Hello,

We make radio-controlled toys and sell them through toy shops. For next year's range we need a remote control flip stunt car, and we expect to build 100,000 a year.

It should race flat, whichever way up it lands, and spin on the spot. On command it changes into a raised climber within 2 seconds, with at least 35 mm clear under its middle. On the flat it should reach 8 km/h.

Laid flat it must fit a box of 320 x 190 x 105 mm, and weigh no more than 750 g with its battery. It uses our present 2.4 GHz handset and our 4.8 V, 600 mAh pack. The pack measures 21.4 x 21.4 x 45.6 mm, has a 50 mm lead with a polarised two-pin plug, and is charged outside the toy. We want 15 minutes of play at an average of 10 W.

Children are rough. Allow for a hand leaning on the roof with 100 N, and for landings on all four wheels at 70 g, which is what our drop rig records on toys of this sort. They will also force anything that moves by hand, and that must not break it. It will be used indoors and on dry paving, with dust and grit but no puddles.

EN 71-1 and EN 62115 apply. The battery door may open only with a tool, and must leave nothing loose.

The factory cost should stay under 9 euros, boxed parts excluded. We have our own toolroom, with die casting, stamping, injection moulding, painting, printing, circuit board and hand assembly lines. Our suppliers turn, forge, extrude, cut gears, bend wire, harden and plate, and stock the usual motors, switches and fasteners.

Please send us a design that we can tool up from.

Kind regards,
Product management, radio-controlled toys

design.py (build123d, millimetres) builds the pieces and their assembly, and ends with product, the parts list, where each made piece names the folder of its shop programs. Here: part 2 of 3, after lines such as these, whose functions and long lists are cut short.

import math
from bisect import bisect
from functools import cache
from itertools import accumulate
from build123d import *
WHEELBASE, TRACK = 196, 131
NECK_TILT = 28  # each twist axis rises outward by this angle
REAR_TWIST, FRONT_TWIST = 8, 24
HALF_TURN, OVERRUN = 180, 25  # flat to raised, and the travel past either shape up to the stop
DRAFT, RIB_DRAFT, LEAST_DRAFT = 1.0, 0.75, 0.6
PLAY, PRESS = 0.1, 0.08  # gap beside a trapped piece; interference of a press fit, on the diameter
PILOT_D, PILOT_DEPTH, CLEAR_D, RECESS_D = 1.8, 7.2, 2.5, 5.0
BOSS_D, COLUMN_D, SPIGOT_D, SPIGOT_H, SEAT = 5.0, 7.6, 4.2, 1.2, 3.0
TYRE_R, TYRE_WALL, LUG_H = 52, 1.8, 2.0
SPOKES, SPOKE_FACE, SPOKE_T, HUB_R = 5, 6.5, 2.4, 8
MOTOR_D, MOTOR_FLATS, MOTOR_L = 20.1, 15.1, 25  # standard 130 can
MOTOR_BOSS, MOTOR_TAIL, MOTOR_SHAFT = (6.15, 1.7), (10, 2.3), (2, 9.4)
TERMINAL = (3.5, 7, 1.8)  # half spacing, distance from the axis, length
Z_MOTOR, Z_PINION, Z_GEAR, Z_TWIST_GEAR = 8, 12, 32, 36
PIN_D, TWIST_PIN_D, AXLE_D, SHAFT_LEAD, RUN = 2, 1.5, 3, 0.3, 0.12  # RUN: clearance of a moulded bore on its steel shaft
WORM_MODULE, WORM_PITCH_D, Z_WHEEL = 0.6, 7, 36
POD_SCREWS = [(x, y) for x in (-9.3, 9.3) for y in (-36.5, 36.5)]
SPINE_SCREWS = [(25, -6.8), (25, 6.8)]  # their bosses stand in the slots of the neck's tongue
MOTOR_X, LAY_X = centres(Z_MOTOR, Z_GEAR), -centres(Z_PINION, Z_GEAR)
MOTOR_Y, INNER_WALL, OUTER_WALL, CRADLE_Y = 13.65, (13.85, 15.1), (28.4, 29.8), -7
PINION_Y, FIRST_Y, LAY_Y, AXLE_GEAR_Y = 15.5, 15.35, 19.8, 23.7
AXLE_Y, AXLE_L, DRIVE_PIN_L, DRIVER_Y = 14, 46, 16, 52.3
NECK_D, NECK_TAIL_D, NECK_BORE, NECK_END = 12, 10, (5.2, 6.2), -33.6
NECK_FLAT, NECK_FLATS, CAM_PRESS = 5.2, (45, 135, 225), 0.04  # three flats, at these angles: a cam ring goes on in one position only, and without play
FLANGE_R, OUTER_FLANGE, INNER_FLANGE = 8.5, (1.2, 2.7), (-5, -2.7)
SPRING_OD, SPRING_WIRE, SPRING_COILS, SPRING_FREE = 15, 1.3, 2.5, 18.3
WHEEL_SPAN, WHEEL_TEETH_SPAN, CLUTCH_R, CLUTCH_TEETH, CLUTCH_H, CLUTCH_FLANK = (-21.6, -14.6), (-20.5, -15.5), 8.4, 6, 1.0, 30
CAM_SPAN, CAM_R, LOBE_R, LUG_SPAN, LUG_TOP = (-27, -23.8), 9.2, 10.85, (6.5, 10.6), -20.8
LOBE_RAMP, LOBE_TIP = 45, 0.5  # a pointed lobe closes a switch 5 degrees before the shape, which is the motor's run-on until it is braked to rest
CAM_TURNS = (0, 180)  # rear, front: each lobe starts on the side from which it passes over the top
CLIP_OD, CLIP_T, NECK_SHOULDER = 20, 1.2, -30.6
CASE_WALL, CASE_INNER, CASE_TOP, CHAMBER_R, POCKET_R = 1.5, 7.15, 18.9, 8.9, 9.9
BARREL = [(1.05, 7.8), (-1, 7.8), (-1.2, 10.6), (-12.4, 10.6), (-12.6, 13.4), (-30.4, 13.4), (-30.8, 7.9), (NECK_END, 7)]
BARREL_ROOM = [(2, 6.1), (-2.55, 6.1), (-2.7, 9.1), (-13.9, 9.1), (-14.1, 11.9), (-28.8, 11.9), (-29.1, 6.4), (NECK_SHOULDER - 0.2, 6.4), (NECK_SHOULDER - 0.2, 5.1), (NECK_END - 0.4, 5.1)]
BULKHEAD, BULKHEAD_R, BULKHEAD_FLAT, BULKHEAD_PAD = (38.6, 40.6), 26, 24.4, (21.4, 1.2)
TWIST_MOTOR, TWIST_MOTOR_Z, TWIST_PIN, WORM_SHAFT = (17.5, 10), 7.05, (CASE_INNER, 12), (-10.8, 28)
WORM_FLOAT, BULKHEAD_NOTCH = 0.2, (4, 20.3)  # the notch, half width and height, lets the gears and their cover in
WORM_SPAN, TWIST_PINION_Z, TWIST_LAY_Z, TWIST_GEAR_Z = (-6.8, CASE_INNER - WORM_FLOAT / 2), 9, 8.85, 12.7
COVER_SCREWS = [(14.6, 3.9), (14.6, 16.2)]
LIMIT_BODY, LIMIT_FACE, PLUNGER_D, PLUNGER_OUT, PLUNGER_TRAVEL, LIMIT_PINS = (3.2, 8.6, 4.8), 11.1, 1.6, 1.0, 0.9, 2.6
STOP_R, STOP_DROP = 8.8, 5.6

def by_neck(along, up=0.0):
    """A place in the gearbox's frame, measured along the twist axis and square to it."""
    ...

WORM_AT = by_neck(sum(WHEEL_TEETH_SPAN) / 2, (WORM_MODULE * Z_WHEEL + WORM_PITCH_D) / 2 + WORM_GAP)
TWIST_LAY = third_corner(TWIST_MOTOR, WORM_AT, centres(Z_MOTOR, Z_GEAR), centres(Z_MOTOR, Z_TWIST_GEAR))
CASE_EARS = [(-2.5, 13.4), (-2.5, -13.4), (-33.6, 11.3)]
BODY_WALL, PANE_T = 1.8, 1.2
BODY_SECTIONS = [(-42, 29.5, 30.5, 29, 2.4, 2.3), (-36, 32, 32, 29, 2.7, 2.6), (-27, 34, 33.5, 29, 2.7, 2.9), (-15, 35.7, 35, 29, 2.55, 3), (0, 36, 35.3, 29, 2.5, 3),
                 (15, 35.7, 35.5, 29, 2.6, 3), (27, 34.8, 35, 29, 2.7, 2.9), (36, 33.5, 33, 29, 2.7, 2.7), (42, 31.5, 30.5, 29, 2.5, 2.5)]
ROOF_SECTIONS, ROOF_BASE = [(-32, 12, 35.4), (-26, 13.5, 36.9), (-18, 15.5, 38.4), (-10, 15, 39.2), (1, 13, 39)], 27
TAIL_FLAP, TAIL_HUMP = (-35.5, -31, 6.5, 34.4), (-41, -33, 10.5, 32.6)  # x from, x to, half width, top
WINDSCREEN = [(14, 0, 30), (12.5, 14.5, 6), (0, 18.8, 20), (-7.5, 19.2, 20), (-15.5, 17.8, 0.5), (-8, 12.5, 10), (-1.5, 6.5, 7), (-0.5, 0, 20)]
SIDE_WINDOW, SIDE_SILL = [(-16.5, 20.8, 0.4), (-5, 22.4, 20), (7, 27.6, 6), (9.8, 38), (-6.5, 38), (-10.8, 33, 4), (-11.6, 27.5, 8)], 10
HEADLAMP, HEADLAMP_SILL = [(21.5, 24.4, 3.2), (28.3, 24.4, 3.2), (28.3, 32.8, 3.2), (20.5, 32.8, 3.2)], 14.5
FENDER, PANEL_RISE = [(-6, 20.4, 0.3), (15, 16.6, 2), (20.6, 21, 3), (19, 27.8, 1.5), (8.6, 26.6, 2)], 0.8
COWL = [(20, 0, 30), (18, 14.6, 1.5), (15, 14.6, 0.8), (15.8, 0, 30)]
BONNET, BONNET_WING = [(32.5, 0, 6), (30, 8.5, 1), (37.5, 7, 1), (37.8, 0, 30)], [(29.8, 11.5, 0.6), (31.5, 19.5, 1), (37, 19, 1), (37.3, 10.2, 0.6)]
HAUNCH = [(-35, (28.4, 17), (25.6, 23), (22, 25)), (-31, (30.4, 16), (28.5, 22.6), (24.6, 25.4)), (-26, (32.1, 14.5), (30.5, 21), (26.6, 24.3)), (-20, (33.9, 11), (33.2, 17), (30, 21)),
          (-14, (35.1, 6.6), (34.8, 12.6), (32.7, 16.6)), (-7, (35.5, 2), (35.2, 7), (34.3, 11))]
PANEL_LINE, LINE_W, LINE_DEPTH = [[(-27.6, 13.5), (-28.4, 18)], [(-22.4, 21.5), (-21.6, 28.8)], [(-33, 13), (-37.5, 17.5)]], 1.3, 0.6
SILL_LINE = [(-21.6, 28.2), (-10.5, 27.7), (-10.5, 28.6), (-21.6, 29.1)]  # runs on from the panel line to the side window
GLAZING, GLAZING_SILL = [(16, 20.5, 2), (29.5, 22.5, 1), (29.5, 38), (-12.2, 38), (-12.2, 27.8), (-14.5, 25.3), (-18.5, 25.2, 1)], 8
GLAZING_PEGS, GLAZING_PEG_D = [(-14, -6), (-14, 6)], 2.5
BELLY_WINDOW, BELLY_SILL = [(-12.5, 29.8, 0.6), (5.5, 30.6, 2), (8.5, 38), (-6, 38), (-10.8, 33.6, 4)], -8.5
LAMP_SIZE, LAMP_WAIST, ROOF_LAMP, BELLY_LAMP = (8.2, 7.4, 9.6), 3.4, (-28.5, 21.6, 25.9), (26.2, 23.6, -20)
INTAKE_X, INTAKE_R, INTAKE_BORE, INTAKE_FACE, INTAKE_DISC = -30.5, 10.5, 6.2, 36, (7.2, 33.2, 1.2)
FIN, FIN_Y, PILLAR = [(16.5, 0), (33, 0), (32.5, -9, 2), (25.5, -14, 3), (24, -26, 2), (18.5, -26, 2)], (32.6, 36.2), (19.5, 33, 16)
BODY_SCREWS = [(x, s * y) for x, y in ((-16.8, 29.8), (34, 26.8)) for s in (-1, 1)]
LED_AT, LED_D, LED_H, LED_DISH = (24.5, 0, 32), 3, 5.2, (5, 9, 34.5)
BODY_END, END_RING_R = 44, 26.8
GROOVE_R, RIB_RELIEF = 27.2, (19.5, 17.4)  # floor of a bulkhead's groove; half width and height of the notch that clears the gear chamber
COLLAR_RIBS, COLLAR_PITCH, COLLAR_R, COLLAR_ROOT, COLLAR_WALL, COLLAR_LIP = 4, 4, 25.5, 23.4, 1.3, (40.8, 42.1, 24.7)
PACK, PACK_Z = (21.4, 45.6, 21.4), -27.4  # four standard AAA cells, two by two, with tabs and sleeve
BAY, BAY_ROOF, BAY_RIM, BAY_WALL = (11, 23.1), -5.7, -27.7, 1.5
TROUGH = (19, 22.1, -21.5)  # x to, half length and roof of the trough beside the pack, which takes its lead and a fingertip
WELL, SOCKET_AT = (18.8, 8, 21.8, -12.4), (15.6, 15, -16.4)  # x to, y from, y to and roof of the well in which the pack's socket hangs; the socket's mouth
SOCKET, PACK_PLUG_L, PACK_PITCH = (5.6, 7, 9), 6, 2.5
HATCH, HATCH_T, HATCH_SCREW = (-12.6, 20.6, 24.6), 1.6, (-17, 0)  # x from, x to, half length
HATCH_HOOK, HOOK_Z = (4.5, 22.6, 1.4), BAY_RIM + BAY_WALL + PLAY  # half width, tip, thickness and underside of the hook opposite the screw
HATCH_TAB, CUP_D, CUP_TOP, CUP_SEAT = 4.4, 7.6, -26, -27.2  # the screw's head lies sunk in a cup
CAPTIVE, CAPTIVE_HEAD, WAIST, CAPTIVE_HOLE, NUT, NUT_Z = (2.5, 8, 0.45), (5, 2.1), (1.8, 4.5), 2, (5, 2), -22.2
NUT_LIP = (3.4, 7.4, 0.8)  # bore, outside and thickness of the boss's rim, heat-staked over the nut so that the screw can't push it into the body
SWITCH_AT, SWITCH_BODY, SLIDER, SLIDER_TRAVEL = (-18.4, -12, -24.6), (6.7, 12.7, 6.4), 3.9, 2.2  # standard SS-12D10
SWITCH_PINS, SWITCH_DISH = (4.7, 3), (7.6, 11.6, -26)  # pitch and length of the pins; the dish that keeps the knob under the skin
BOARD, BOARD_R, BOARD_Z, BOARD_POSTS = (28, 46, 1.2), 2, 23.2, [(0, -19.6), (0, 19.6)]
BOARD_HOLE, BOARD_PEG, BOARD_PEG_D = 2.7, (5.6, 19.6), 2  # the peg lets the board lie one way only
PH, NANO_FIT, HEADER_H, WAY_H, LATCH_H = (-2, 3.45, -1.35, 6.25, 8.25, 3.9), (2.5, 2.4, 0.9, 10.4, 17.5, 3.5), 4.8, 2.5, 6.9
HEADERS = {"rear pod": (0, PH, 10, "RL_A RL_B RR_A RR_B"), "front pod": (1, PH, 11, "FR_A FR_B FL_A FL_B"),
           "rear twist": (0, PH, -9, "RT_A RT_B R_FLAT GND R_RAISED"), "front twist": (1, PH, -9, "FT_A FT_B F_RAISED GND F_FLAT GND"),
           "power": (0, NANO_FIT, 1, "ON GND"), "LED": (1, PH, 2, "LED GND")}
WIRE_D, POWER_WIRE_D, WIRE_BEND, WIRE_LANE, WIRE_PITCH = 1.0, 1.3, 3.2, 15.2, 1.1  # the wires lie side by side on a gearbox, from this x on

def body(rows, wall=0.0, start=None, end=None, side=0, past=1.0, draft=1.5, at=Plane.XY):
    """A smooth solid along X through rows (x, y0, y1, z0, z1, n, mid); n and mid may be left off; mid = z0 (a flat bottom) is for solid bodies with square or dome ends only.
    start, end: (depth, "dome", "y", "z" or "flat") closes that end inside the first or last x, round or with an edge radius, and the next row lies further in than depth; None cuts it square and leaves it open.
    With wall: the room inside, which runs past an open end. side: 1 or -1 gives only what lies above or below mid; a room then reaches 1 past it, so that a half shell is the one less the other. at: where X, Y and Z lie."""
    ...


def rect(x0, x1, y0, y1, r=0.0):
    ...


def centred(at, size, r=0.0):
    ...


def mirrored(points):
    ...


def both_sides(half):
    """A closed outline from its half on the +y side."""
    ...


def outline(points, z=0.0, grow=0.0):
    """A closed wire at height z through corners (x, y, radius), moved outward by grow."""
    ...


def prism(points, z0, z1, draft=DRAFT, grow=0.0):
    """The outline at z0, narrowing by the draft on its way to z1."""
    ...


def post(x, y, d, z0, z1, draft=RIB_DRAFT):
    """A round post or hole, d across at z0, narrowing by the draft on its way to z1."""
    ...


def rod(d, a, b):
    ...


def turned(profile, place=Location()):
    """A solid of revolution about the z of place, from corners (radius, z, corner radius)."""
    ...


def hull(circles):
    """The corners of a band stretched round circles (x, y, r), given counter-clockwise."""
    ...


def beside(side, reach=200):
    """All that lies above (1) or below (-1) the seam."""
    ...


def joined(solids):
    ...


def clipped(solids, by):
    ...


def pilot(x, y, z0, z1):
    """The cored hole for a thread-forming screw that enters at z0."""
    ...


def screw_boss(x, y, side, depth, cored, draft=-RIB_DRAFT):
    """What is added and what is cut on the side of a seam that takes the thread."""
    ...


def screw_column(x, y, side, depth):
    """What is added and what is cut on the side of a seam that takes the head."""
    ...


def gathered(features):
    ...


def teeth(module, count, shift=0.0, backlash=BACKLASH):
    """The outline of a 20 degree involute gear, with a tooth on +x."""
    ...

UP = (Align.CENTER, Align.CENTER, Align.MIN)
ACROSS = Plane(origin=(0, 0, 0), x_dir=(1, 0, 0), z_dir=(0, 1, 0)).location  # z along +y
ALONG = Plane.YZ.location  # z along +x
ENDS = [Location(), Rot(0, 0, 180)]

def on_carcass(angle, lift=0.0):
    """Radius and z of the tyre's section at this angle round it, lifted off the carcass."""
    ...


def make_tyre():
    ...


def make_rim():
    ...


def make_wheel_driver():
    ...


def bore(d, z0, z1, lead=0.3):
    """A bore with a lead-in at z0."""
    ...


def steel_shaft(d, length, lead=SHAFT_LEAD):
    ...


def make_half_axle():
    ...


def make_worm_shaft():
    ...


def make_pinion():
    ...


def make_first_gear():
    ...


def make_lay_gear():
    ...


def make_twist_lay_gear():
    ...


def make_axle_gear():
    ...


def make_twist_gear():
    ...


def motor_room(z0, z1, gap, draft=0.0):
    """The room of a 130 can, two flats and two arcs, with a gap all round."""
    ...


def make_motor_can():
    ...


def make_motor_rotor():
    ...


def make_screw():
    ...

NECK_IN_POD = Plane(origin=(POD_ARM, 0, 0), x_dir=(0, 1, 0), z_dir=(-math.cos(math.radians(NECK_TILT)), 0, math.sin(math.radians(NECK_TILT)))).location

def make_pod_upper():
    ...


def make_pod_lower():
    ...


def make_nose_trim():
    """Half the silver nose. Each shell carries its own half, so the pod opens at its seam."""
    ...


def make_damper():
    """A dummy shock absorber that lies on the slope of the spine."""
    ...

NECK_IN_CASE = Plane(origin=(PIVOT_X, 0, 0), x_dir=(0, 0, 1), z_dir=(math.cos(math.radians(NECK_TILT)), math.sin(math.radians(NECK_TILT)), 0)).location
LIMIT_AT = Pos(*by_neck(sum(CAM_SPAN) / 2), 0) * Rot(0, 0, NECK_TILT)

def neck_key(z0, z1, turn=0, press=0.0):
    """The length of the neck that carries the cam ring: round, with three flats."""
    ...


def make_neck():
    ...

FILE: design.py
def clutch_teeth(gap=0.0):
    """Radial ridges that stand on the cam ring's face; their flanks are so flat that the loaded worm wheel still climbs them."""
    flank = CLUTCH_H / math.tan(math.radians(CLUTCH_FLANK))
    ridge = [(-0.4 - 1.1 * flank, -0.1 * CLUTCH_H), (0.4 + 1.1 * flank, -0.1 * CLUTCH_H), (0.4, CLUTCH_H), (-0.4, CLUTCH_H)]
    span = (NECK_D / 2 - 1, CLUTCH_R + 0.5) if gap else (NECK_D / 2 + 0.3, CLUTCH_R - 0.4)
    return [prism(ridge, *span, 0, gap).moved(Pos(0, 0, WHEEL_SPAN[0]) * Rot(0, 0, 360 * (k + 0.5) / CLUTCH_TEETH) * ALONG) for k in range(CLUTCH_TEETH)]


@cache
def make_worm_wheel():
    with BuildPart() as wheel:
        add(post(0, 0, 2 * CLUTCH_R, *WHEEL_SPAN, 0))
        extrude(Plane.XY.offset(WHEEL_TEETH_SPAN[0]) * teeth(WORM_MODULE, Z_WHEEL), WHEEL_TEETH_SPAN[1] - WHEEL_TEETH_SPAN[0], dir=(0, 0, 1))
        add([bore(NECK_D + 0.2, *WHEEL_SPAN), *clutch_teeth(0.02)], mode=Mode.SUBTRACT)
    return wheel.part


def cam_ring(turn):
    """Pressed on the neck's flats behind the clutch, which lie this far round: its lobe works the two limit switches, the flanks of its lug lie flat on the stops."""
    over, ramp = math.radians(OVERRUN), math.radians(LOBE_RAMP)
    flank = [(x, (STOP_DROP - PLAY - x * math.sin(over)) / math.cos(over)) for x in LUG_SPAN]
    apex, foot, key_end = LOBE_R + LOBE_TIP * (1 / math.cos(ramp) - 1), CAM_R - 1, WHEEL_SPAN[0] - 0.2
    with BuildPart() as ring:
        add([post(0, 0, 2 * CAM_R, *CAM_SPAN, 0), prism(both_sides([(foot, (apex - foot) / math.tan(ramp)), (apex, 0, LOBE_TIP)]), *CAM_SPAN, 0)])
        with BuildSketch(Plane.XY.offset(CAM_SPAN[1])):
            Polygon(*mirrored(flank), *flank[::-1], align=None)
        extrude(amount=LUG_TOP - CAM_SPAN[1])
        add(post(0, 0, 2 * CLUTCH_R + 0.4, WHEEL_SPAN[0], LUG_TOP, 0), mode=Mode.SUBTRACT)
        add(post(0, 0, 2 * CLUTCH_R, CAM_SPAN[1], WHEEL_SPAN[0], 0))
        add(clutch_teeth())
        add([neck_key(CAM_SPAN[0], key_end, turn, CAM_PRESS), post(0, 0, NECK_D + 0.1, key_end, WHEEL_SPAN[0] + 2, 0)], mode=Mode.SUBTRACT)
    return ring.part


@cache
def make_rear_cam_ring():
    return cam_ring(CAM_TURNS[0])


@cache
def make_front_cam_ring():
    return cam_ring(CAM_TURNS[1])


@cache
def make_worm():
    """Single start, right hand; its lead angle of 4.9 degrees holds the pose without power. One way its hub takes the thrust, the other way the end of its shaft."""
    lead, r, flank, (start, end) = math.pi * WORM_MODULE, WORM_PITCH_D / 2, math.tan(math.radians(20)), WORM_SPAN
    tip, root, gap = r + WORM_MODULE, r - 1.25 * WORM_MODULE, lead / 4 + 0.03
    groove = [(root, -gap + (r - root) * flank), (tip + 0.2, -gap - (tip + 0.2 - r) * flank), (tip + 0.2, gap + (tip + 0.2 - r) * flank), (root, gap - (r - root) * flank)]
    turn = Solid.sweep(Plane.XZ * Face(outline(groove)), Wire([Edge.make_helix(lead, lead, r)]), is_frenet=True)
    with BuildPart() as worm:
        add(turned([(0, start), (root - 0.3, start), (root - 0.3, -5.6), (tip, -4.2), (tip, 4.2), (root - 0.3, 5.6), (root - 0.3, end), (0, end)]).rotate(Axis.Z, 45))
        for k in range(-4, 4):
            add(turn.moved(Pos(0, 0, k * lead)), mode=Mode.SUBTRACT, clean=False)
        add(bore(AXLE_D - PRESS, start, end), mode=Mode.SUBTRACT, clean=False)
    return worm.part


def make_clutch_spring():
    with BuildPart() as spring:
        with BuildSketch():
            Circle(SPRING_OD / 2)
            Circle(SPRING_OD / 2 - SPRING_WIRE, mode=Mode.SUBTRACT)
        extrude(amount=INNER_FLANGE[0] - WHEEL_SPAN[1])
    return spring.part


def make_neck_clip():
    with BuildPart() as clip:
        with BuildSketch():
            Circle(CLIP_OD / 2)
            Circle(NECK_TAIL_D / 2, mode=Mode.SUBTRACT)
            Rectangle(CLIP_OD, 0.85 * NECK_TAIL_D, align=(Align.MIN, Align.CENTER), mode=Mode.SUBTRACT)
        extrude(amount=CLIP_T)
    return clip.part


def gear_chamber(round_worm=CHAMBER_R):
    corners = [(TWIST_MOTOR[0] - 4, TWIST_MOTOR[1] + s * 6.5, 3.7) for s in (-1, 1)]
    return hull([corners[0], (*WORM_AT, round_worm), (*TWIST_LAY, CHAMBER_R), corners[1]])


def barrel(profile, grow=0.0):
    ends = [s + grow * way for s, way in ((profile[0][0], 1), (profile[-1][0], -1))]
    shape = [(-1, profile[0][0]), *((r, s) for s, r in profile), (-1, profile[-1][0])]
    section = Face(outline(shape, 0, grow)) & Face(outline(rect(0, 40, ends[1] - 1, ends[0] + 1)))
    return Solid.revolve(Plane.XZ * section.face(), 360, Axis.Z).rotate(Axis.Z, 90).moved(NECK_IN_CASE)


def limit_pocket(side, grow=0.0):
    a, b, deep = LIMIT_BODY
    return prism(rect(-a / 2, a / 2, -b / 2, b / 2), side * (LIMIT_FACE + deep + grow), side * 5, -RIB_DRAFT, grow + PLAY / 2).moved(LIMIT_AT)


def case_room(side, grow=0.0):
    rooms = [barrel(BARREL_ROOM, grow), prism(gear_chamber(), -side, side * (CASE_INNER + grow), RIB_DRAFT, grow), limit_pocket(side, grow)]
    if side < 0:
        rooms.append(motor_room(TWIST_MOTOR_Z - MOTOR_L - 0.1 - grow, 1, 0.05 + grow, -RIB_DRAFT).moved(Pos(*TWIST_MOTOR, 0)))
    return rooms


def gear_pocket():
    half, high = BULKHEAD_NOTCH
    notch = prism(rect(BULKHEAD[0] - 1, BULKHEAD[1] + 2, WORM_AT[1] - half, WORM_AT[1] + half), high, BULKHEAD_R + 1, -DRAFT)
    return [*(prism(gear_chamber(POCKET_R), CASE_INNER + CASE_WALL, BULKHEAD_R + 1, -DRAFT, -0.2) - barrel(BARREL, 0.02)).solids(), notch]


def case_screws(side):
    spots = [by_neck(*ear) for ear in CASE_EARS]
    if side > 0:
        return gathered([screw_boss(*p, side, PILOT_DEPTH, PILOT_DEPTH - SPIGOT_H, RIB_DRAFT) for p in spots])
    return [post(*p, BOSS_D + 1.4, 0, -SEAT) for p in spots], [hole for p in spots for hole in screw_column(*p, side, SEAT)[1][:2]]


def twist_case(side):
    """Half a twist gearbox. Its round bulkhead stands in a groove of the body's shells and closes their end."""
    a, b, deep = LIMIT_BODY
    top = CASE_TOP if side > 0 else -CASE_INNER - CASE_WALL
    bulkhead = rod(2 * BULKHEAD_R, (30, 0, 0), (45, 0, 0)) & prism(rect(*BULKHEAD, -BULKHEAD_FLAT, BULKHEAD_FLAT), 0, side * 27, RIB_DRAFT)
    pad = rod(2 * BULKHEAD_PAD[0], (30, 0, 0), (45, 0, 0)) & prism(rect(BULKHEAD[1] - 1, BULKHEAD[1] + BULKHEAD_PAD[1], -26, 26), 0, side * 27, RIB_DRAFT)
    housing = prism(rect(-a / 2, a / 2, -b / 2, b / 2), side * (LIMIT_FACE + deep + 1.2), side * 6, -DRAFT, 1.3).moved(LIMIT_AT)
    ties = [prism([by_neck(s + ds, w * share) for ds, share in ((-1.6, 0.6), (3.4, 0.6), (3.4, 1), (-1.6, 1))], 0, side * (SEAT - 0.2)) for s, w in CASE_EARS]
    stop = prism([by_neck(CAM_SPAN[1] + 0.25, w) for w in (-STOP_DROP, -12.5)] + [by_neck(LUG_TOP - PLAY, w) for w in (-12.5, -STOP_DROP)], 0, side * 11, -RIB_DRAFT, -PLAY)
    ears, holes = case_screws(side)
    with BuildPart() as case:
        add([barrel(BARREL) & beside(side), prism(gear_chamber(POCKET_R if side > 0 else CHAMBER_R), 0, top, DRAFT, CASE_WALL + 0.2), bulkhead, pad, housing, *ties, *ears])
        if side > 0:
            add(gear_pocket(), mode=Mode.SUBTRACT)
            add([post(*p, BOSS_D, CASE_TOP - CASE_WALL, CASE_INNER + 1, -RIB_DRAFT) for p in COVER_SCREWS])
        else:
            add(motor_room(TWIST_MOTOR_Z - MOTOR_L - 1.5, -CASE_INNER, 1.4, -DRAFT).moved(Pos(*TWIST_MOTOR, 0)))
            add(post(*WORM_AT, AXLE_D + 3, -CASE_INNER, WORM_SHAFT[0] - CASE_WALL))
        add(case_room(side), mode=Mode.SUBTRACT)
        add(((stop - post(0, 0, 2 * STOP_R, 0, -40, 0).moved(NECK_IN_CASE)) & barrel(BARREL_ROOM, 0.5)).solids())
        holes += [post(*WORM_AT, AXLE_D + RUN, 0, 12 if side > 0 else WORM_SHAFT[0] - WORM_FLOAT / 2, 0), prism(rect(-0.9, 0.9, -LIMIT_PINS - 0.9, LIMIT_PINS + 0.9), side * 20, side * 15, 0).moved(LIMIT_AT)]
        if side > 0:
            add(post(*TWIST_LAY, TWIST_PIN_D + 2.3, CASE_INNER + 0.5, TWIST_PIN[0] - 1) - motor_room(0, CASE_INNER, 0.7).moved(Pos(*TWIST_MOTOR, 0)))
            holes += [post(*TWIST_MOTOR, MOTOR_BOSS[0] + PLAY, 0, CASE_TOP, 0), post(*TWIST_LAY, TWIST_PIN_D + 0.05, TWIST_PIN[0], CASE_TOP, 0)]
            holes += [pilot(*p, CASE_TOP - CASE_WALL, CASE_TOP - CASE_WALL - PILOT_DEPTH - 0.5) for p in COVER_SCREWS]
        else:
            holes += [post(*TWIST_MOTOR, MOTOR_TAIL[0] + 0.4, -10, -22, 0), prism(rect(-TERMINAL[0] - 1.3, TERMINAL[0] + 1.3, TERMINAL[1] - 6, TERMINAL[1] + 1.2), -10, -22, 0).moved(Pos(*TWIST_MOTOR, 0))]
        add(holes, mode=Mode.SUBTRACT)
    return case.part


@cache
def make_twist_case_front():
    return twist_case(1)


@cache
def make_twist_case_back():
    return twist_case(-1)


@cache
def make_gear_cover():
    under, pin_end = CASE_TOP - CASE_WALL, sum(TWIST_PIN) + PLAY
    with BuildPart() as cover:
        add([prism(gear_chamber(POCKET_R), under, CASE_TOP, DRAFT, -0.12), post(*TWIST_LAY, TWIST_PIN_D + 2.4, CASE_TOP, pin_end + 1.1, 5)])
        add([bore(TWIST_PIN_D + 0.05, under, pin_end, 0.2).moved(Pos(*TWIST_LAY, 0)), *(post(*p, CLEAR_D, under, CASE_TOP, 0) for p in COVER_SCREWS)], mode=Mode.SUBTRACT)
    return cover.part


def make_limit_switch():
    a, b, deep = LIMIT_BODY
    with BuildPart() as switch:
        Box(a, b, deep, align=UP)
        with Locations(*[(0, s * LIMIT_PINS, deep) for s in (-1, 1)]):
            Box(0.9, 0.4, 2.6, align=UP)
        add([post(0, 0, PLUNGER_D + 0.1, 0, 1, 0), post(0, 0, PLUNGER_D + 0.7, 0.6, 2.6, 0)], mode=Mode.SUBTRACT)
    return switch.part


def make_limit_plunger():
    r = PLUNGER_D / 2
    with BuildPart() as plunger:
        add(turned([(0, -PLUNGER_OUT), (r, -PLUNGER_OUT, r - 0.05), (r, 0.6), (r + 0.3, 0.6), (r + 0.3, 1.7), (0, 1.7)]))
    return plunger.part


# ---- Body
@cache
def body_skin(inset=0.0, side=0):
    rows = [(x, -half, half, -low, high, (above, below), 0) for x, half, high, low, above, below in BODY_SECTIONS]
    return body(rows, inset, start=(3, "flat"), end=(3.6, "flat"), side=side)


def roof(inset=0.0):
    rows = [(x, -half, half, ROOF_BASE - 5, high, 3.4, ROOF_BASE) for x, half, high in ROOF_SECTIONS]
    return body(rows, inset, start=(2.5, "flat"), end=(9, "dome"))


def left_and_right(solids):
    return [*solids, *(s.mirror(Plane.XZ) for s in solids)]


def lamp_seat(at, side):
    a, b, high = LAMP_SIZE
    return prism(rect(-a / 2, a / 2, -b / 2, b / 2, 1.5), at[2], at[2] + side * (high + 3), -DRAFT).moved(Pos(*at[:2], 0))


def body_openings(side):
    """Windows and lamp seats, all cut from the outside."""
    if side < 0:
        return left_and_right([prism(BELLY_WINDOW, BELLY_SILL, -34, -RIB_DRAFT), lamp_seat(BELLY_LAMP, side)])
    sides = [prism(SIDE_WINDOW, SIDE_SILL, 36, -RIB_DRAFT), prism(HEADLAMP, HEADLAMP_SILL, 36, -RIB_DRAFT), lamp_seat(ROOF_LAMP, side)]
    return [prism(both_sides(WINDSCREEN), 26, 42, -RIB_DRAFT), *left_and_right(sides)]


def end_bore(grow=0.0):
    """The seat of a collar's lip and a gearbox's bulkhead, in the end wall."""
    lip0, lip1, lip_r = COLLAR_LIP
    steps = [(BULKHEAD_R + 0.15, BULKHEAD[0]), (BULKHEAD_R + PLAY, BULKHEAD[1] + 0.05), (lip_r + PLAY, lip0), (lip_r + PLAY, lip1 + 0.05), (COLLAR_ROOT + 0.05, lip1 + 0.2), (COLLAR_ROOT + 0.05, BODY_END + 1)]
    return turned([(0, BULKHEAD[0]), *((r + grow, x + grow) for r, x in steps), (0, BODY_END + 1 + grow)], ALONG)


def intake_room(grow=0.0):
    disc_r, disc_y, disc_t = INTAKE_DISC
    steps = [(INTAKE_R - 1.8, 22), (INTAKE_R - 1.8, disc_y - 1.5), (INTAKE_BORE, disc_y - 1.3), (INTAKE_BORE, disc_y - PLAY), (disc_r + PLAY, disc_y - PLAY),
             (disc_r + PLAY, disc_y + disc_t + PLAY), (INTAKE_BORE, disc_y + disc_t + PLAY), (INTAKE_BORE, INTAKE_FACE + 1)]
    if grow:
        steps = [(INTAKE_R - 1.8 + grow, 22), (INTAKE_R - 1.8 + grow, disc_y), (disc_r + grow, disc_y + disc_t + grow), (INTAKE_BORE + 0.3, disc_y + disc_t + grow), (INTAKE_BORE + 0.3, INTAKE_FACE + 1)]
    return turned([(0, 22), *steps, (0, INTAKE_FACE + 1)], Pos(INTAKE_X, 0, 0) * ACROSS)


@cache
def body_midwall(side):
    """Half the body, up to the middle of its wall: what stands inside ends there."""
    return joined([body_skin(BODY_WALL / 2, side), *([roof(BODY_WALL / 2)] if side > 0 else [])]) & beside(side)


def body_shell(side, outside, rooms):
    """What both shells share: skin, end rings with the grooves of the gearboxes, side intakes, windows and screws."""
    ring = turned([(0, 40.4), (END_RING_R + 0.3, 40.4), (END_RING_R, BODY_END - 0.22, 1), (COLLAR_ROOT - 1, BODY_END), (0, BODY_END)], ALONG) & beside(side)
    intake = turned([(0, 23), (INTAKE_R, 23), (INTAKE_R, INTAKE_FACE - 0.2, 2.2), (INTAKE_BORE - 1, INTAKE_FACE), (0, INTAKE_FACE)], Pos(INTAKE_X, 0, 0) * ACROSS) & beside(side)
    rib = prism(rect(BULKHEAD[0] - 1.5, BULKHEAD[0] - 0.25, -36, 36), 0, side * 34, -RIB_DRAFT) - rod(2 * BULKHEAD_R - 2, (30, 0, 0), (45, 0, 0))
    if side > 0:
        rib -= prism(rect(30, 45, -RIB_RELIEF[0], RIB_RELIEF[0]), RIB_RELIEF[1], -1, -RIB_DRAFT)
    floor = turned(rect(GROOVE_R, 50, BULKHEAD[0] - 0.8, BODY_END), ALONG)
    lining = prism(rect(BULKHEAD[1] - 0.5, 41, -36, 36), 0, side * 34, -RIB_DRAFT)
    backing = prism(rect(INTAKE_X - 2, INTAKE_X + 7.6, INTAKE_DISC[1] - 1.22, INTAKE_DISC[1] - 0.3), 0, side * 10, -RIB_DRAFT) - intake_room()
    pads = [prism(rect(BULKHEAD[0] - 1, 41.4, y - 0.7, y + 0.7), side * (BULKHEAD_FLAT + PLAY), side * 33, -RIB_DRAFT) for y in (-7, 7)]
    in_wall = body_midwall(side)
    bosses, holes = body_screws(side)
    ties = [prism(rect(x + 1.2, BULKHEAD[0] - 1, y - 1.5, y + 1.5), 0, -30, -RIB_DRAFT) for x, y in BODY_SCREWS if side < 0 < x]
    with BuildPart() as shell:
        add(body_skin(0, side))
        add([*(ring.moved(end) for end in ENDS), *left_and_right(intake.solids()), *outside])
        add([body_skin(BODY_WALL, side).cut(*(floor.moved(end) for end in ENDS)), *rooms], mode=Mode.SUBTRACT)
        add(clipped([lining.moved(end) for end in ENDS], in_wall))
        add([*(end_bore().moved(end) for end in ENDS), *left_and_right([intake_room()])], mode=Mode.SUBTRACT)
        add(clipped([*(s.moved(end) for s in (*rib.solids(), *pads) for end in ENDS), *ties], in_wall))
        add([s for boss in bosses for s in (clipped([boss], in_wall) if side * boss.center().Z > 0 else [boss])])
        add(left_and_right(backing.solids()))
        add([*body_openings(side), *holes], mode=Mode.SUBTRACT)
    return shell.part


def body_screws(side):
    return gathered([screw_column(*p, side, 34) if side > 0 else screw_boss(*p, side, 30, 13) for p in BODY_SCREWS])


@cache
def make_body_upper():
    tail = [prism(rect(x0, x1, -half, half, r), top, 26, -lean) for (x0, x1, half, top), r, lean in ((TAIL_FLAP, 1, 4), (TAIL_HUMP, 2.5, 9))]
    pillar = prism(rect(*PILLAR[:2], FIN_Y[0] - 5, FIN_Y[1]), 0, PILLAR[2], 12)
    panels = clipped([prism(plan, 18, 38, 3) for plan in (FENDER, mirrored(FENDER), both_sides(COWL), both_sides(BONNET), BONNET_WING, mirrored(BONNET_WING))], body_skin(-PANEL_RISE, 1))
    haunch = Solid.make_loft([Wire.make_polygon([(x, *p) for p in corners]) for x, *corners in HAUNCH], ruled=True)
    lines = [[(a[0] - LINE_W / 2, a[1]), (a[0] + LINE_W / 2, a[1]), (b[0] + LINE_W / 2, b[1]), (b[0] - LINE_W / 2, b[1])] for a, b in PANEL_LINE]
    grooves = [prism(plan, 20, 36, -RIB_DRAFT) - body_skin(LINE_DEPTH, 1) for plan in (*lines, SILL_LINE)]
    shell = body_shell(1, [roof(), *tail, *panels, *left_and_right([pillar, haunch])], [roof(BODY_WALL)])
    with BuildPart() as upper:
        add(shell)
        add(clipped([post(*p, GLAZING_PEG_D - PLAY, 30.5, 40, -DRAFT) for p in GLAZING_PEGS], body_midwall(1)))
        add(post(*LED_AT[:2], 6, LED_AT[2] + 1, 34, -DRAFT))
        add([post(*LED_AT[:2], LED_D + PLAY, 28, 40, 0), prism(centred(LED_AT, LED_DISH, 2.4), LED_DISH[2], 36, -30)], mode=Mode.SUBTRACT)
        for groove in grooves:
            add(left_and_right(groove.solids()), mode=Mode.SUBTRACT)
    return upper.part


def hatch_outline():
    (x0, x1, y), tip = HATCH, HATCH_SCREW[0] - HATCH_TAB
    return both_sides([(x1, y, 2), (x0, y, 2), (x0, HATCH_TAB, 0.5), (tip, HATCH_TAB, 4)])


def bay_plans():
    """Outline and roof of the pack's bay, of the trough for its lead, and of the well for its plug."""
    (x, y), (trough_x, trough_y, trough_roof), (well_x, y0, y1, well_roof) = BAY, TROUGH, WELL
    return [(rect(-x, x, -y, y, 1), BAY_ROOF), (rect(x - 3, trough_x, -trough_y, trough_y, 1), trough_roof), (rect(x - 3, well_x, y0, y1, 0.5), well_roof)]


def bay_room(grow=0.0):
    """What is moulded from the belly side: the hatch's recess with the window for its hook, the bay, the switch's dish and the cores of the board's posts."""
    half = HATCH_HOOK[0] + 0.3
    window = prism(rect(TROUGH[0] - 1, HATCH[1] + 0.05, -half, half), TROUGH[2] - 1.8, BAY_RIM - 1, -DRAFT)
    return [prism(hatch_outline(), BAY_RIM + grow, -33, -DRAFT, 0.15 + grow), window, *(prism(plan, top + grow, BAY_RIM - 1, -RIB_DRAFT, grow) for plan, top in bay_plans()),
            *(post(*p, 2.4 + 2 * grow, BOARD_Z - PILOT_DEPTH - 1.5 + grow, BAY_ROOF - 1, -RIB_DRAFT) for p in BOARD_POSTS),
            post(*HATCH_SCREW, CAPTIVE[0] + 0.3 + 2 * grow, NUT_Z, CUP_TOP - 0.5, -8), post(*HATCH_SCREW, CUP_D + 0.3 + 2 * grow, CUP_TOP + grow, BAY_RIM - 1, -DRAFT),
            prism(centred(SWITCH_AT, SWITCH_DISH, 1.5), SWITCH_DISH[2] + grow, -30, -8, grow)]


def nut_pocket(depth):
    with BuildPart() as pocket:
        with BuildSketch(Plane((*HATCH_SCREW, NUT_Z))):
            RegularPolygon((NUT[0] - PRESS) / 2, 6, major_radius=False)
        extrude(amount=depth)
    return pocket.part

@cache
def make_body_lower():
    (x, y), (peg_x, peg_y), sz = BAY, BOARD_PEG, SWITCH_AT[2]
    fin = prism(FIN, -40, -28, 0).moved(Plane.XZ.location) & prism(rect(0, 40, *FIN_Y), 0, -30)
    plinth = prism(rect(-x, TROUGH[0], -y, y, 1), BAY_RIM, -15, -3, BAY_WALL + 0.4)
    shell = body_shell(-1, [plinth, *left_and_right(fin.solids())], [])
    frames = [prism(hatch_outline(), BAY_RIM + BAY_WALL, -30, -DRAFT, BAY_WALL - 0.2), prism(centred(SWITCH_AT, SWITCH_BODY), sz + 3.6, -30, -5, 1.5)]
    with BuildPart() as lower:
        add(shell)
        add(clipped(frames, body_midwall(-1)))
        add([prism(plan, top + BAY_WALL, BAY_RIM, -RIB_DRAFT, BAY_WALL) for plan, top in bay_plans()])
        add([post(*p, BOSS_D, BOARD_Z, BAY_ROOF, -RIB_DRAFT) for p in BOARD_POSTS])
        add([prism(rect(2, peg_x + 1.2, peg_y - 1.1, peg_y + 1.1), BOARD_Z, BAY_ROOF + 0.5, -LEAST_DRAFT), post(*BOARD_PEG, BOARD_PEG_D, BOARD_Z, BOARD_Z + BOARD[2] + 0.6, 4)])
        add([post(*HATCH_SCREW, CUP_D + 2.8, CUP_TOP + 1.3, BAY_RIM + 0.8, -RIB_DRAFT), post(*HATCH_SCREW, NUT[0] + 3.6, NUT_Z + NUT[1] + 0.3, CUP_TOP, -RIB_DRAFT)])
        add([*bay_room(), *(pilot(*p, BOARD_Z, BOARD_Z - PILOT_DEPTH - 0.3) for p in BOARD_POSTS)], mode=Mode.SUBTRACT)
        add(nut_pocket(NUT[1] + 1), mode=Mode.SUBTRACT)
        with BuildSketch(Plane((*HATCH_SCREW, NUT_Z + NUT[1]))):
            Circle(NUT_LIP[1] / 2)
            Circle(NUT_LIP[0] / 2, mode=Mode.SUBTRACT)
        extrude(amount=NUT_LIP[2])
        add([prism(centred(SOCKET_AT, SOCKET), WELL[3] - 1, WELL[3] + BAY_WALL + 1, 0, PLAY / 2), prism(centred(SWITCH_AT, SWITCH_BODY), sz, sz + 4, 0, PLAY / 2),
             prism(centred(SWITCH_AT, (SLIDER, SLIDER + SLIDER_TRAVEL)), sz + 1, -31, 0, 0.25)], mode=Mode.SUBTRACT)
    return lower.part


def hatch_hook():
    """It rises at the hatch's edge, and lies on the frame inside the belly."""
    (half, tip, thick), edge, under = HATCH_HOOK, HATCH[1], HOOK_Z
    profile = [(edge - thick - 0.2, BAY_RIM - 0.5), (edge - 0.1, BAY_RIM - 0.5), (edge - 0.1, under), (tip - 0.6, under), (tip, under + 0.4), (tip - 0.05, under + thick), (edge - thick, under + thick)]
    return prism(profile, -half, half, 0).moved(Plane.XZ.location)


@cache
def make_hatch():
    with BuildPart() as hatch:
        add(prism(hatch_outline(), BAY_RIM, BAY_RIM - HATCH_T, 3))
        add([prism(rect(-BAY[0], BAY[0], -BAY[1], BAY[1], 1), BAY_RIM, PACK_Z, 20), post(*HATCH_SCREW, CUP_D, BAY_RIM, CUP_TOP, 3), hatch_hook()])
        bevel = prism([(HATCH[2] - 7, BAY_RIM - HATCH_T - 0.1), (HATCH[2] + 1, BAY_RIM - HATCH_T - 0.1), (HATCH[2] + 1, BAY_RIM - 0.8)], -25, 25, 0).moved(ALONG)
        add([bevel.moved(end) for end in ENDS], mode=Mode.SUBTRACT)
        add([post(*HATCH_SCREW, CAPTIVE_HOLE, CUP_TOP, CUP_SEAT, 0), post(*HATCH_SCREW, CAPTIVE_HEAD[0] + 0.3, CUP_SEAT, BAY_RIM - HATCH_T - 1, -DRAFT)], mode=Mode.SUBTRACT)
    return hatch.part


def make_hatch_screw():
    (d, length, _), (across, high), (waist, shank) = CAPTIVE, CAPTIVE_HEAD, WAIST
    with BuildPart() as screw:
        add(turned([(0, -length), (waist / 2, -length), (d / 2, 0.35 - length), (d / 2, -shank), (waist / 2, -shank), (waist / 2, 0), (across / 2, 0), (across / 2, high, 1), (0, high)]))
        with Locations((0, 0, high)):
            for turn in (0, 90):
                Box(2.7, 0.6, 2.4, rotation=(0, 0, turn), mode=Mode.SUBTRACT)
    return screw.part


def make_hatch_nut():
    with BuildPart() as nut:
        with BuildSketch():
            RegularPolygon(NUT[0] / 2, 6, major_radius=False)
            Circle(CAPTIVE[0] / 2, mode=Mode.SUBTRACT)
        extrude(amount=NUT[1])
    return nut.part


@cache
def make_glazing():
    """One dark sheet inside the roof, behind all its windows."""
    with BuildPart() as glazing:
        add(body_skin(BODY_WALL + 0.05, 1) & prism(both_sides(GLAZING), GLAZING_SILL, 40, 0))
        add(body_skin(BODY_WALL + PANE_T, 1), mode=Mode.SUBTRACT)
        add([post(*p, GLAZING_PEG_D + PLAY, 25, 40, 0) for p in GLAZING_PEGS], mode=Mode.SUBTRACT)
    return glazing.part


@cache
def make_left_pane():
    with BuildPart() as belly:
        add(body_skin(0.3, -1) & prism(BELLY_WINDOW, BELLY_SILL, -30, -RIB_DRAFT, -0.03))
        add(body_skin(BODY_WALL + 0.1, -1), mode=Mode.SUBTRACT)
    return belly.part


def make_right_pane():
    with BuildPart() as belly:
        add(mirror(make_left_pane(), Plane.XZ, mode=Mode.PRIVATE))
    return belly.part


def lamp_bulk(inset=0.0):
    a, b, high = LAMP_SIZE
    plan, waist = rect(-a / 2, a / 2, -b / 2, b / 2, 1.5), LAMP_WAIST
    if inset:
        return prism(plan, -1, high - 3.6, 4, -inset)
    hood = prism([(-a / 2 - 0.7, -1), (a / 2 + 0.4, -1), (a / 2 + 0.4, high, 4.4), (1.2 - a / 2, high + 0.3, 2.6), (-a / 2 - 0.7, waist)], -6, 6, 0).moved(Plane.XZ.location)
    arch = prism(rect(-b / 2 - 0.2, b / 2 + 0.2, -6, high, b / 2 - 0.1), -6, 6, 0).moved(ALONG)
    return joined([prism(plan, 0, waist, -DRAFT, -0.04), prism(plan, waist, high, 2, waist * math.tan(math.radians(DRAFT)) - 0.04)]) & hood & arch


@cache
def make_lamp():
    with BuildPart() as lamp:
        add(lamp_bulk())
        add(lamp_bulk(1.3), mode=Mode.SUBTRACT)
    return lamp.part


@cache
def make_intake():
    r, _, thick = INTAKE_DISC
    with BuildPart() as intake:
        add(turned([(0, 0), (r, 0), (r, thick), (INTAKE_BORE - 0.2, thick), (INTAKE_BORE - 1, thick + 0.6, 1), (0, thick + 0.7)]))
    return intake.part


def collar_folds(inset=0.0):
    """Crests and roots of the bellows, this far under its outside."""
    crest, root = (COLLAR_R + 0.5 - 1.5 * inset, 1.2 - inset / 2), (COLLAR_ROOT - 0.1 - inset, 0.6)
    return [((root, crest)[k % 2][0], BODY_END + COLLAR_PITCH * k / 2, (root, crest)[k % 2][1]) for k in range(1, 2 * COLLAR_RIBS)]


@cache
def make_collar():
    """A bellows: its lip is trapped in the body's end wall, and its mouth is open for the swing of the neck."""
    lip0, lip1, lip_r = COLLAR_LIP
    mouth, bore_r = BODY_END + COLLAR_RIBS * COLLAR_PITCH, COLLAR_ROOT - COLLAR_WALL
    with BuildPart() as collar:
        add(turned([(bore_r, lip0), (lip_r, lip0), (lip_r, lip1), (COLLAR_ROOT, lip1), (COLLAR_ROOT, BODY_END + 0.15), *collar_folds(), (COLLAR_ROOT, mouth), (bore_r, mouth),
                    *collar_folds(COLLAR_WALL)[::-1], (bore_r, BODY_END + 0.5)]))
    return collar.part


# ---- Electrics
BOARD_IN_BODY = Pos(0, 0, BOARD_Z + BOARD[2]) * Rot(180, 0, 0)  # the chips hang underneath, the headers stand on top


def make_board():
    with BuildPart() as board:
        with BuildSketch():
            RectangleRounded(*BOARD[:2], BOARD_R)
            with Locations(*mirrored(BOARD_POSTS)):
                Circle(BOARD_HOLE / 2, mode=Mode.SUBTRACT)
            with Locations(*mirrored([BOARD_PEG])):
                Circle(BOARD_PEG_D / 2 + PLAY, mode=Mode.SUBTRACT)
        extrude(amount=BOARD[2])
    return board.part


def ways_of(name):
    """Net, and x and z of the pin in the gearbox's frame, of each way of a header."""
    _, (step, pin_x, *_), middle, nets = HEADERS[name]
    return [(net, pin_x, middle + step * (k - (len(nets.split()) - 1) / 2)) for k, net in enumerate(nets.split())]


def plug_nose(name, gap=0.0):
    """The part of a plug that enters its header, with the key on its top."""
    step, _, _, mouth, _, over = HEADERS[name][1]
    half = (abs(step) * (len(ways_of(name)) - 1) + over) / 2 - 0.9
    return [prism(rect(mouth - 5, mouth, -half, half), 0.7 - gap, HEADER_H - 0.7 + gap, 0, gap), prism(rect(mouth - 5, mouth, -0.6, 0.6), 1, HEADER_H + gap, 0, gap)]


@cache
def header(name):
    step, _, back, mouth, _, over = HEADERS[name][1]
    with BuildPart() as shroud:
        with Locations(((back + mouth) / 2, 0)):
            Box(mouth - back, abs(step) * (len(ways_of(name)) - 1) + over, HEADER_H, align=UP)
        add(plug_nose(name, 0.02), mode=Mode.SUBTRACT)
    return shroud.part


@cache
def plug(name):
    step, _, _, mouth, end, over = HEADERS[name][1]
    with BuildPart() as housing:
        with Locations(((mouth + end) / 2, 0, 0.7)):
            Box(end - mouth, abs(step) * (len(ways_of(name)) - 1) + over - 0.4, HEADER_H - 0.7, align=UP)
        add(plug_nose(name))
        if HEADERS[name][1] == NANO_FIT:  # the latch
            add(prism([(mouth + 1, HEADER_H), (mouth + 3, HEADER_H), (mouth + 3, LATCH_H - 1), (end - 2, LATCH_H - 1), (end - 2, LATCH_H), (mouth - 3, LATCH_H - 0.6), (mouth - 3, HEADER_H + 0.3),
                       (mouth + 1, HEADER_H + 0.3)], -1.3, 1.3, 0).moved(Plane.XZ.location))
    return housing.part


def make_pack():
    with BuildPart() as pack:
        with BuildSketch(Plane.XZ):
            RectangleRounded(PACK[0], PACK[2], PACK[0] / 4, align=(Align.CENTER, Align.MIN))
        extrude(amount=PACK[1] / 2, both=True)
    return pack.part


def pack_plug_nose(gap=0.0):
    """Two bevelled corners let it in one way only."""
    x, y = SOCKET[0] / 2 - 0.8, SOCKET[1] / 2 - 0.8
    return prism([(-x, -y), (x, -y), (x, y - 1), (x - 1, y), (1 - x, y), (-x, y - 1)], 0, 5 + gap, 0, gap)


def make_pack_plug():
    with BuildPart() as housing:
        Box(*SOCKET[:2], PACK_PLUG_L, align=(Align.CENTER, Align.CENTER, Align.MAX))
        add(pack_plug_nose())
    return housing.part


def make_pack_socket():
    """It drops into the well's roof from inside the body, and is held between two barbs and its flange, which takes the pull on the plug."""
    (x, y, _), under = SOCKET, WELL[3] - SOCKET_AT[2]
    with BuildPart() as socket:
        Box(*SOCKET, align=UP)
        with Locations((0, 0, under + BAY_WALL)):
            Box(x, y + 2.4, 1, align=UP)
        barb = prism([(y / 2, under - 3), (y / 2 + 0.45, under - 0.4), (y / 2 + 0.45, under - PLAY / 2), (y / 2, under - PLAY / 2)], -1.2, 1.2, 0).moved(ALONG)
        add([barb.moved(end) for end in ENDS])
        add(pack_plug_nose(0.02), mode=Mode.SUBTRACT)
    return socket.part


def make_power_switch():
    a, b, high = SWITCH_BODY
    with BuildPart() as switch:
        Box(a, b, high, align=UP)
        with Locations(*[(0, k * SWITCH_PINS[0], high) for k in (-1, 0, 1)]):
            Box(1.3, 0.7, SWITCH_PINS[1], align=UP)
        with Locations((0, 0, 0.5)):
            Box(SLIDER + 1.3, SLIDER + SLIDER_TRAVEL + 2, 2.1, align=UP, mode=Mode.SUBTRACT)
        Box(SLIDER + 0.1, SLIDER + SLIDER_TRAVEL + 0.1, 1, align=UP, mode=Mode.SUBTRACT)
    return switch.part


def make_slider():
    with BuildPart() as slider:
        with Locations((0, 0, 0.55)):
            Box(SLIDER + 1.2, SLIDER + 2, 2, align=UP)
        with Locations((0, 0, -3)):
            Box(SLIDER, SLIDER, 4, align=UP)
    return slider.part


def make_led():
    with BuildPart() as led:
        add(turned([(0, 0), (LED_D / 2 + 0.4, 0), (LED_D / 2 + 0.4, 1), (LED_D / 2, 1), (LED_D / 2, LED_H, 1.45), (0, LED_H)]))
        with Locations(*[(0, s * 1.25, -2.5) for s in (-1, 1)]):
            Box(0.5, 0.5, 2.5, align=UP)
    return led.part


def make_drive_pin():
    return steel_shaft(PIN_D, DRIVE_PIN_L, 0.2)


def make_twist_pin():
    return steel_shaft(TWIST_PIN_D, TWIST_PIN[1], 0.15)


CASE_IN_BODY = [end * Plane.XZ.location for end in ENDS[::-1]]  # rear, front


def pod_in_body(end, twist):
    return CASE_IN_BODY[end] * NECK_IN_CASE * Rot(0, 0, twist) * NECK_IN_POD.inverse()


def way(frame, x, y, z):
    return list((frame * Pos(x, y, z)).position - frame.position)


def spot(frame, x=0.0, y=0.0, z=0.0):
    return list((frame * Pos(x, y, z)).position)


def stance(rear_twist, front_twist):
    """The rear pod's pitch, and the frames of rear pod, body and front pod, at these angles of twist."""
    tread = [on_carcass(angle, LUG_H) for angle in range(40, 141, 4)]
    low, high = -80, 40
    for _ in range(24):
        pitch = (low + high) / 2
        rear = Pos(-WHEELBASE / 2, 0, TYRE_R) * Rot(0, pitch, 0)
        middle = rear * pod_in_body(0, rear_twist).inverse()
        front = middle * pod_in_body(1, front_twist)
        lean = abs(way(front, 0, 1, 0)[2])
        lowest = front.position.Z - max((TRACK / 2 + z) * lean + r * math.sqrt(1 - lean * lean) for r, z in tread)
        low, high = (pitch, high) if lowest > 0 else (low, pitch)
    return pitch, rear, middle, front


def meshed(angle, z_driver, z_follower, a, b):
    """The angle of a gear at b that puts a gap opposite a tooth of the gear at a."""
    toward = math.degrees(math.atan2(b[1] - a[1], b[0] - a[0]))
    return toward + 180 + (180 - (angle - toward) * z_driver) / z_follower


def wire(colour, corners, d=WIRE_D):
    """A wire through corners (body, place), each of which it rounds."""
    spots = [Vector(p) for _, p in corners]
    ways = [(b - a).normalized() for a, b in zip(spots, spots[1:])]
    through = [[corners[0][0], list(spots[0]), list(ways[0])]]
    for (name, _), corner, u, v in zip(corners[1:], spots[1:], ways, ways[1:]):
        reach = WIRE_BEND * d * math.tan(math.radians(u.get_angle(v)) / 2)
        through += [[name, list(corner - u * reach), list(u)], [name, list(corner + v * reach), list(v)]]
    return {"d": d, "finish": colour + " plastic", "through": [*through, [corners[-1][0], list(spots[-1]), list(ways[-1])]]}


if __name__ == "__main__":
    PITCH, REAR, BODY, FRONT = stance(REAR_TWIST, FRONT_TWIST)
    FLIP = Rot(180, 0, 0)
    pods, cases = [REAR, FRONT], [BODY * case for case in CASE_IN_BODY]
    necks = [pod * NECK_IN_POD for pod in pods]
    cams = [neck * Rot(0, 0, turn) for neck, turn in zip(necks, CAM_TURNS)]
    drives = [pod * end * ACROSS for pod in pods for end in ENDS]
    wheels = [drive * Pos(0, 0, TRACK / 2) * Rot(0, 0, 90) for drive in drives]
    limits = [case * LIMIT_AT * turn * Pos(0, 0, LIMIT_FACE) for case in cases for turn in (Location(), FLIP)]

    lay_angle = meshed(0, Z_GEAR, Z_PINION, (0, 0), (LAY_X, 0))
    first_angle = meshed(lay_angle, Z_GEAR, Z_PINION, (LAY_X, 0), (0, 0))
    pinion_angle = meshed(first_angle, Z_GEAR, Z_MOTOR, (0, 0), (MOTOR_X, 0))
    twist_lay_angle = meshed(0, Z_TWIST_GEAR, Z_MOTOR, WORM_AT, TWIST_LAY)
    twist_pinion_angle = meshed(twist_lay_angle, Z_GEAR, Z_MOTOR, TWIST_LAY, TWIST_MOTOR)
    motors = [drive * Pos(MOTOR_X, 0, MOTOR_Y) * Rot(0, 0, 180) for drive in drives] + [case * Pos(*TWIST_MOTOR, TWIST_MOTOR_Z) for case in cases]
    pinions = [drive * Pos(MOTOR_X, 0, PINION_Y) * Rot(0, 0, pinion_angle) for drive in drives] + [case * Pos(*TWIST_MOTOR, TWIST_PINION_Z) * Rot(0, 0, twist_pinion_angle) for case in cases]
    lays = [drive * Pos(LAY_X, 0, LAY_Y) * Rot(0, 0, lay_angle) for drive in drives] + [case * Pos(*TWIST_LAY, TWIST_LAY_Z) * Rot(0, 0, twist_lay_angle) for case in cases]
    worms = [case * Pos(*WORM_AT, 0) * Rot(0, 0, NECK_TILT - 90 - Z_WHEEL * twist) for case, twist in zip(cases, (REAR_TWIST, FRONT_TWIST))]
    seats = {name: cases[end] * Pos(kind[1], BOARD_Z + BOARD[2], middle) * Rot(-90, 0, 0) for name, (end, kind, middle, _) in HEADERS.items()}
    screws = {
        **{("pod", k): [pod * Pos(*p, SEAT) for p in POD_SCREWS] for k, pod in enumerate(pods)},
        **{("spine", k): [pod * Pos(*p, -SEAT) * FLIP for p in SPINE_SCREWS] for k, pod in enumerate(pods)},
        **{("wheel", k): [wheel * Pos(0, 0, SPOKE_FACE - SPOKE_T)] for k, wheel in enumerate(wheels)},
        **{("case", k): [case * Pos(*by_neck(*ear), -SEAT) * FLIP for ear in CASE_EARS] for k, case in enumerate(cases)},
        **{("cover", k): [case * Pos(*p, CASE_TOP) for p in COVER_SCREWS] for k, case in enumerate(cases)},
        ("board", 0): [BODY * Pos(*p, BOARD_Z + BOARD[2]) for p in BOARD_POSTS],
        ("body", 0): [BODY * Pos(*p, SEAT) for p in BODY_SCREWS],
    }
    screw, can, rotor, half_axle, drive_pin = make_screw(), make_motor_can(), make_motor_rotor(), make_half_axle(), make_drive_pin()

    assembly = Compound(children=[
        *[pod * make_pod_lower() for pod in pods],  # Pod lower shell
        *[pod * make_pod_upper() for pod in pods],  # Pod upper shell
        *[pod * turn * make_nose_trim() for pod in pods for turn in (Location(), FLIP)],  # Nose trim
        *[pod * make_damper() for pod in pods],  # Dummy damper
        *[wheel * make_tyre() for wheel in wheels],  # Tyre
        *[wheel * make_rim() for wheel in wheels],  # Rim
        *[wheel * Pos(0, 0, DRIVER_Y - TRACK / 2) * make_wheel_driver() for wheel in wheels],  # Wheel driver
        *[drive * Pos(0, 0, AXLE_Y) * half_axle for drive in drives],  # Half axle
        *[drive * Pos(0, 0, FIRST_Y) * Rot(0, 0, first_angle) * make_first_gear() for drive in drives],  # First gear
        *[drive * Pos(LAY_X, 0, AXLE_Y) * drive_pin for drive in drives],  # Drive pin
        *[drive * Pos(0, 0, AXLE_GEAR_Y) * make_axle_gear() for drive in drives],  # Axle gear
        *[case * Pos(*WORM_AT, TWIST_GEAR_Z) * make_twist_gear() for case in cases],  # Twist gear
        *[place * make_lay_gear() for place in lays[:4]],  # Lay gear
        *[place * make_twist_lay_gear() for place in lays[4:]],  # Twist lay gear
        *[place * make_pinion() for place in pinions],  # Pinion
        *[place * can for place in motors],  # Motor can
        *[place * rotor for place in motors],  # Motor rotor
        *[neck * make_neck() for neck in necks],  # Neck
        *[neck * Pos(0, 0, WHEEL_SPAN[1]) * make_clutch_spring() for neck in necks],  # Clutch spring
        *[neck * make_worm_wheel() for neck in necks],  # Worm wheel
        cams[0] * make_rear_cam_ring(),  # Rear cam ring-1
        cams[1] * make_front_cam_ring(),  # Front cam ring-1
        *[neck * Pos(0, 0, CAM_SPAN[0] - CLIP_T) * make_neck_clip() for neck in necks],  # Neck clip
        *[worm * make_worm() for worm in worms],  # Worm
        *[worm * Pos(0, 0, WORM_SHAFT[0]) * make_worm_shaft() for worm in worms],  # Worm shaft
        *[case * Pos(*TWIST_LAY, TWIST_PIN[0]) * make_twist_pin() for case in cases],  # Twist pin
        *[case * make_twist_case_back() for case in cases],  # Twist case back
        *[case * make_twist_case_front() for case in cases],  # Twist case front
        *[case * make_gear_cover() for case in cases],  # Gear cover
        *[place * make_limit_switch() for place in limits],  # Limit switch
        *[place * make_limit_plunger() for place in limits],  # Limit plunger
        *[BODY * end * ALONG * make_collar() for end in ENDS[::-1]],  # Collar
        BODY * make_body_lower(),  # Body lower shell-1
        BODY * make_body_upper(),  # Body upper shell-1
        BODY * make_glazing(),  # Glazing-1
        BODY * make_left_pane(),  # Left pane-1
        BODY * make_right_pane(),  # Right pane-1
        *[BODY * Pos(ROOF_LAMP[0], s * ROOF_LAMP[1], ROOF_LAMP[2]) * make_lamp() for s in (1, -1)],  # Roof lamp
        *[BODY * Pos(BELLY_LAMP[0], s * BELLY_LAMP[1], BELLY_LAMP[2]) * Rot(0, 180, 0) * make_lamp() for s in (1, -1)],  # Belly lamp
        *[BODY * Pos(INTAKE_X, 0, 0) * end * ACROSS * Pos(0, 0, INTAKE_DISC[1]) * make_intake() for end in ENDS],  # Intake
        BODY * make_hatch(),  # Hatch-1
        BODY * Pos(*HATCH_SCREW, CUP_SEAT) * FLIP * make_hatch_screw(),  # Hatch screw-1
        BODY * Pos(*HATCH_SCREW, NUT_Z) * make_hatch_nut(),  # Hatch nut-1
        BODY * Pos(0, 0, PACK_Z) * make_pack(),  # Battery pack-1
        BODY * Pos(*SOCKET_AT) * make_pack_plug(),  # Pack plug-1
        BODY * Pos(*SOCKET_AT) * make_pack_socket(),  # Pack socket-1
        BODY * Pos(*SWITCH_AT) * make_power_switch(),  # Power switch-1
        BODY * Pos(*SWITCH_AT) * Pos(0, SLIDER_TRAVEL / 2, 0) * make_slider(),  # Switch slider-1
        BODY * Pos(*LED_AT) * make_led(),  # Power LED-1
        BODY * BOARD_IN_BODY * make_board(),  # Board-1
        *[seats[name] * header("rear pod") for name in ("rear pod", "front pod")],  # Pod header
        *[seats[name] * plug("rear pod") for name in ("rear pod", "front pod")],  # Pod plug
        seats["rear twist"] * header("rear twist"),  # Rear twist header-1
        seats["rear twist"] * plug("rear twist"),  # Rear twist plug-1
        seats["front twist"] * header("front twist"),  # Front twist header-1
        seats["front twist"] * plug("front twist"),  # Front twist plug-1
        seats["power"] * header("power"),  # Power header-1
        seats["power"] * plug("power"),  # Power plug-1
        seats["LED"] * header("LED"),  # LED header-1
        seats["LED"] * plug("LED"),  # LED plug-1
        *[place * screw for group in screws.values() for place in group],  # Screw
    ])

    END_NAMES, WHEEL_NAMES = ["rear", "front"], ["rear left", "rear right", "front right", "front left"]
    TRAINS = WHEEL_NAMES + ["rear twist", "front twist"]
    carriers = ["rear pod", "rear pod", "front pod", "front pod", "body", "body"]
    firsts = dict(zip(screws, accumulate((len(group) for group in screws.values()), initial=1)))
    screwed = lambda *key: [f"Screw-{firsts[key] + k}" for k in range(len(screws[key]))]
    copies = lambda k, *names: [f"{name}-{k + 1}" for name in names]
    moulded = lambda folder, material, colour: {"folder": folder, "material": material, "finish": colour}
    BLUE, LIME, SKY = "#1f5fe8 plastic", "#a8ee0c plastic", "#1496f5 plastic"
    CAM_RINGS = ["Rear cam ring-1", "Front cam ring-1"]
    CONNECTORS = {"rear pod": "Pod {}-1", "front pod": "Pod {}-2", "rear twist": "Rear twist {}-1", "front twist": "Front twist {}-1", "power": "Power {}-1", "LED": "LED {}-1"}
    headers, plugs = ([copy.format(half) for copy in CONNECTORS.values()] for half in ("header", "plug"))
    pair = lambda name, bought, colour, grams: {f"{name} {half}": {"bought": bought, "material": "PA6", "finish": colour + " plastic", "grams": grams} for half in ("header", "plug")}
    MOTOR = "130 brushed DC motor 4.8 V, 18500 rpm free, 1.45 mN m at 0.75 A, stall 5.2 mN m at 2.3 A, knurled shaft, with 100 nF capacitor"
    PACK_PAIR = "polarised two-pin battery connector 6 A, plug and snap-in panel socket"
    LIMIT, SLIDE = "micro limit switch 8.6 x 4.8 x 3.2, normally open, closes at 0.3 of 0.9 mm, 12 V 0.5 A", "slide switch SS-12D10, 3 mm knob, 6 A"

    # The worm wheel counts with its pod; it turns on the neck when the clutch slips
    bodies = {f"{end} pod": [*copies(k, "Pod lower shell", "Pod upper shell", "Dummy damper", "Neck", "Clutch spring", "Worm wheel", "Neck clip"), CAM_RINGS[k],
                             *(c for n in (2 * k, 2 * k + 1) for c in copies(n, "Motor can", "Drive pin", "Nose trim")), *screwed("pod", k), *screwed("spine", k)] for k, end in enumerate(END_NAMES)}
    bodies["body"] = [
        *copies(0, "Body lower shell", "Body upper shell", "Glazing", "Left pane", "Right pane", "Hatch", "Hatch screw", "Hatch nut", "Battery pack", "Pack plug", "Pack socket", "Power switch", "Power LED", "Board"),
        *(c for k in (0, 1) for c in (*copies(k, "Twist case back", "Twist case front", "Gear cover", "Twist pin", "Collar", "Roof lamp", "Belly lamp", "Intake"),
                                      f"Motor can-{k + 5}", *screwed("case", k), *screwed("cover", k))),
        *(f"Limit switch-{k + 1}" for k in range(4)), *headers, *plugs, *screwed("board", 0), *screwed("body", 0)]
    bodies["slider"] = ["Switch slider-1"]
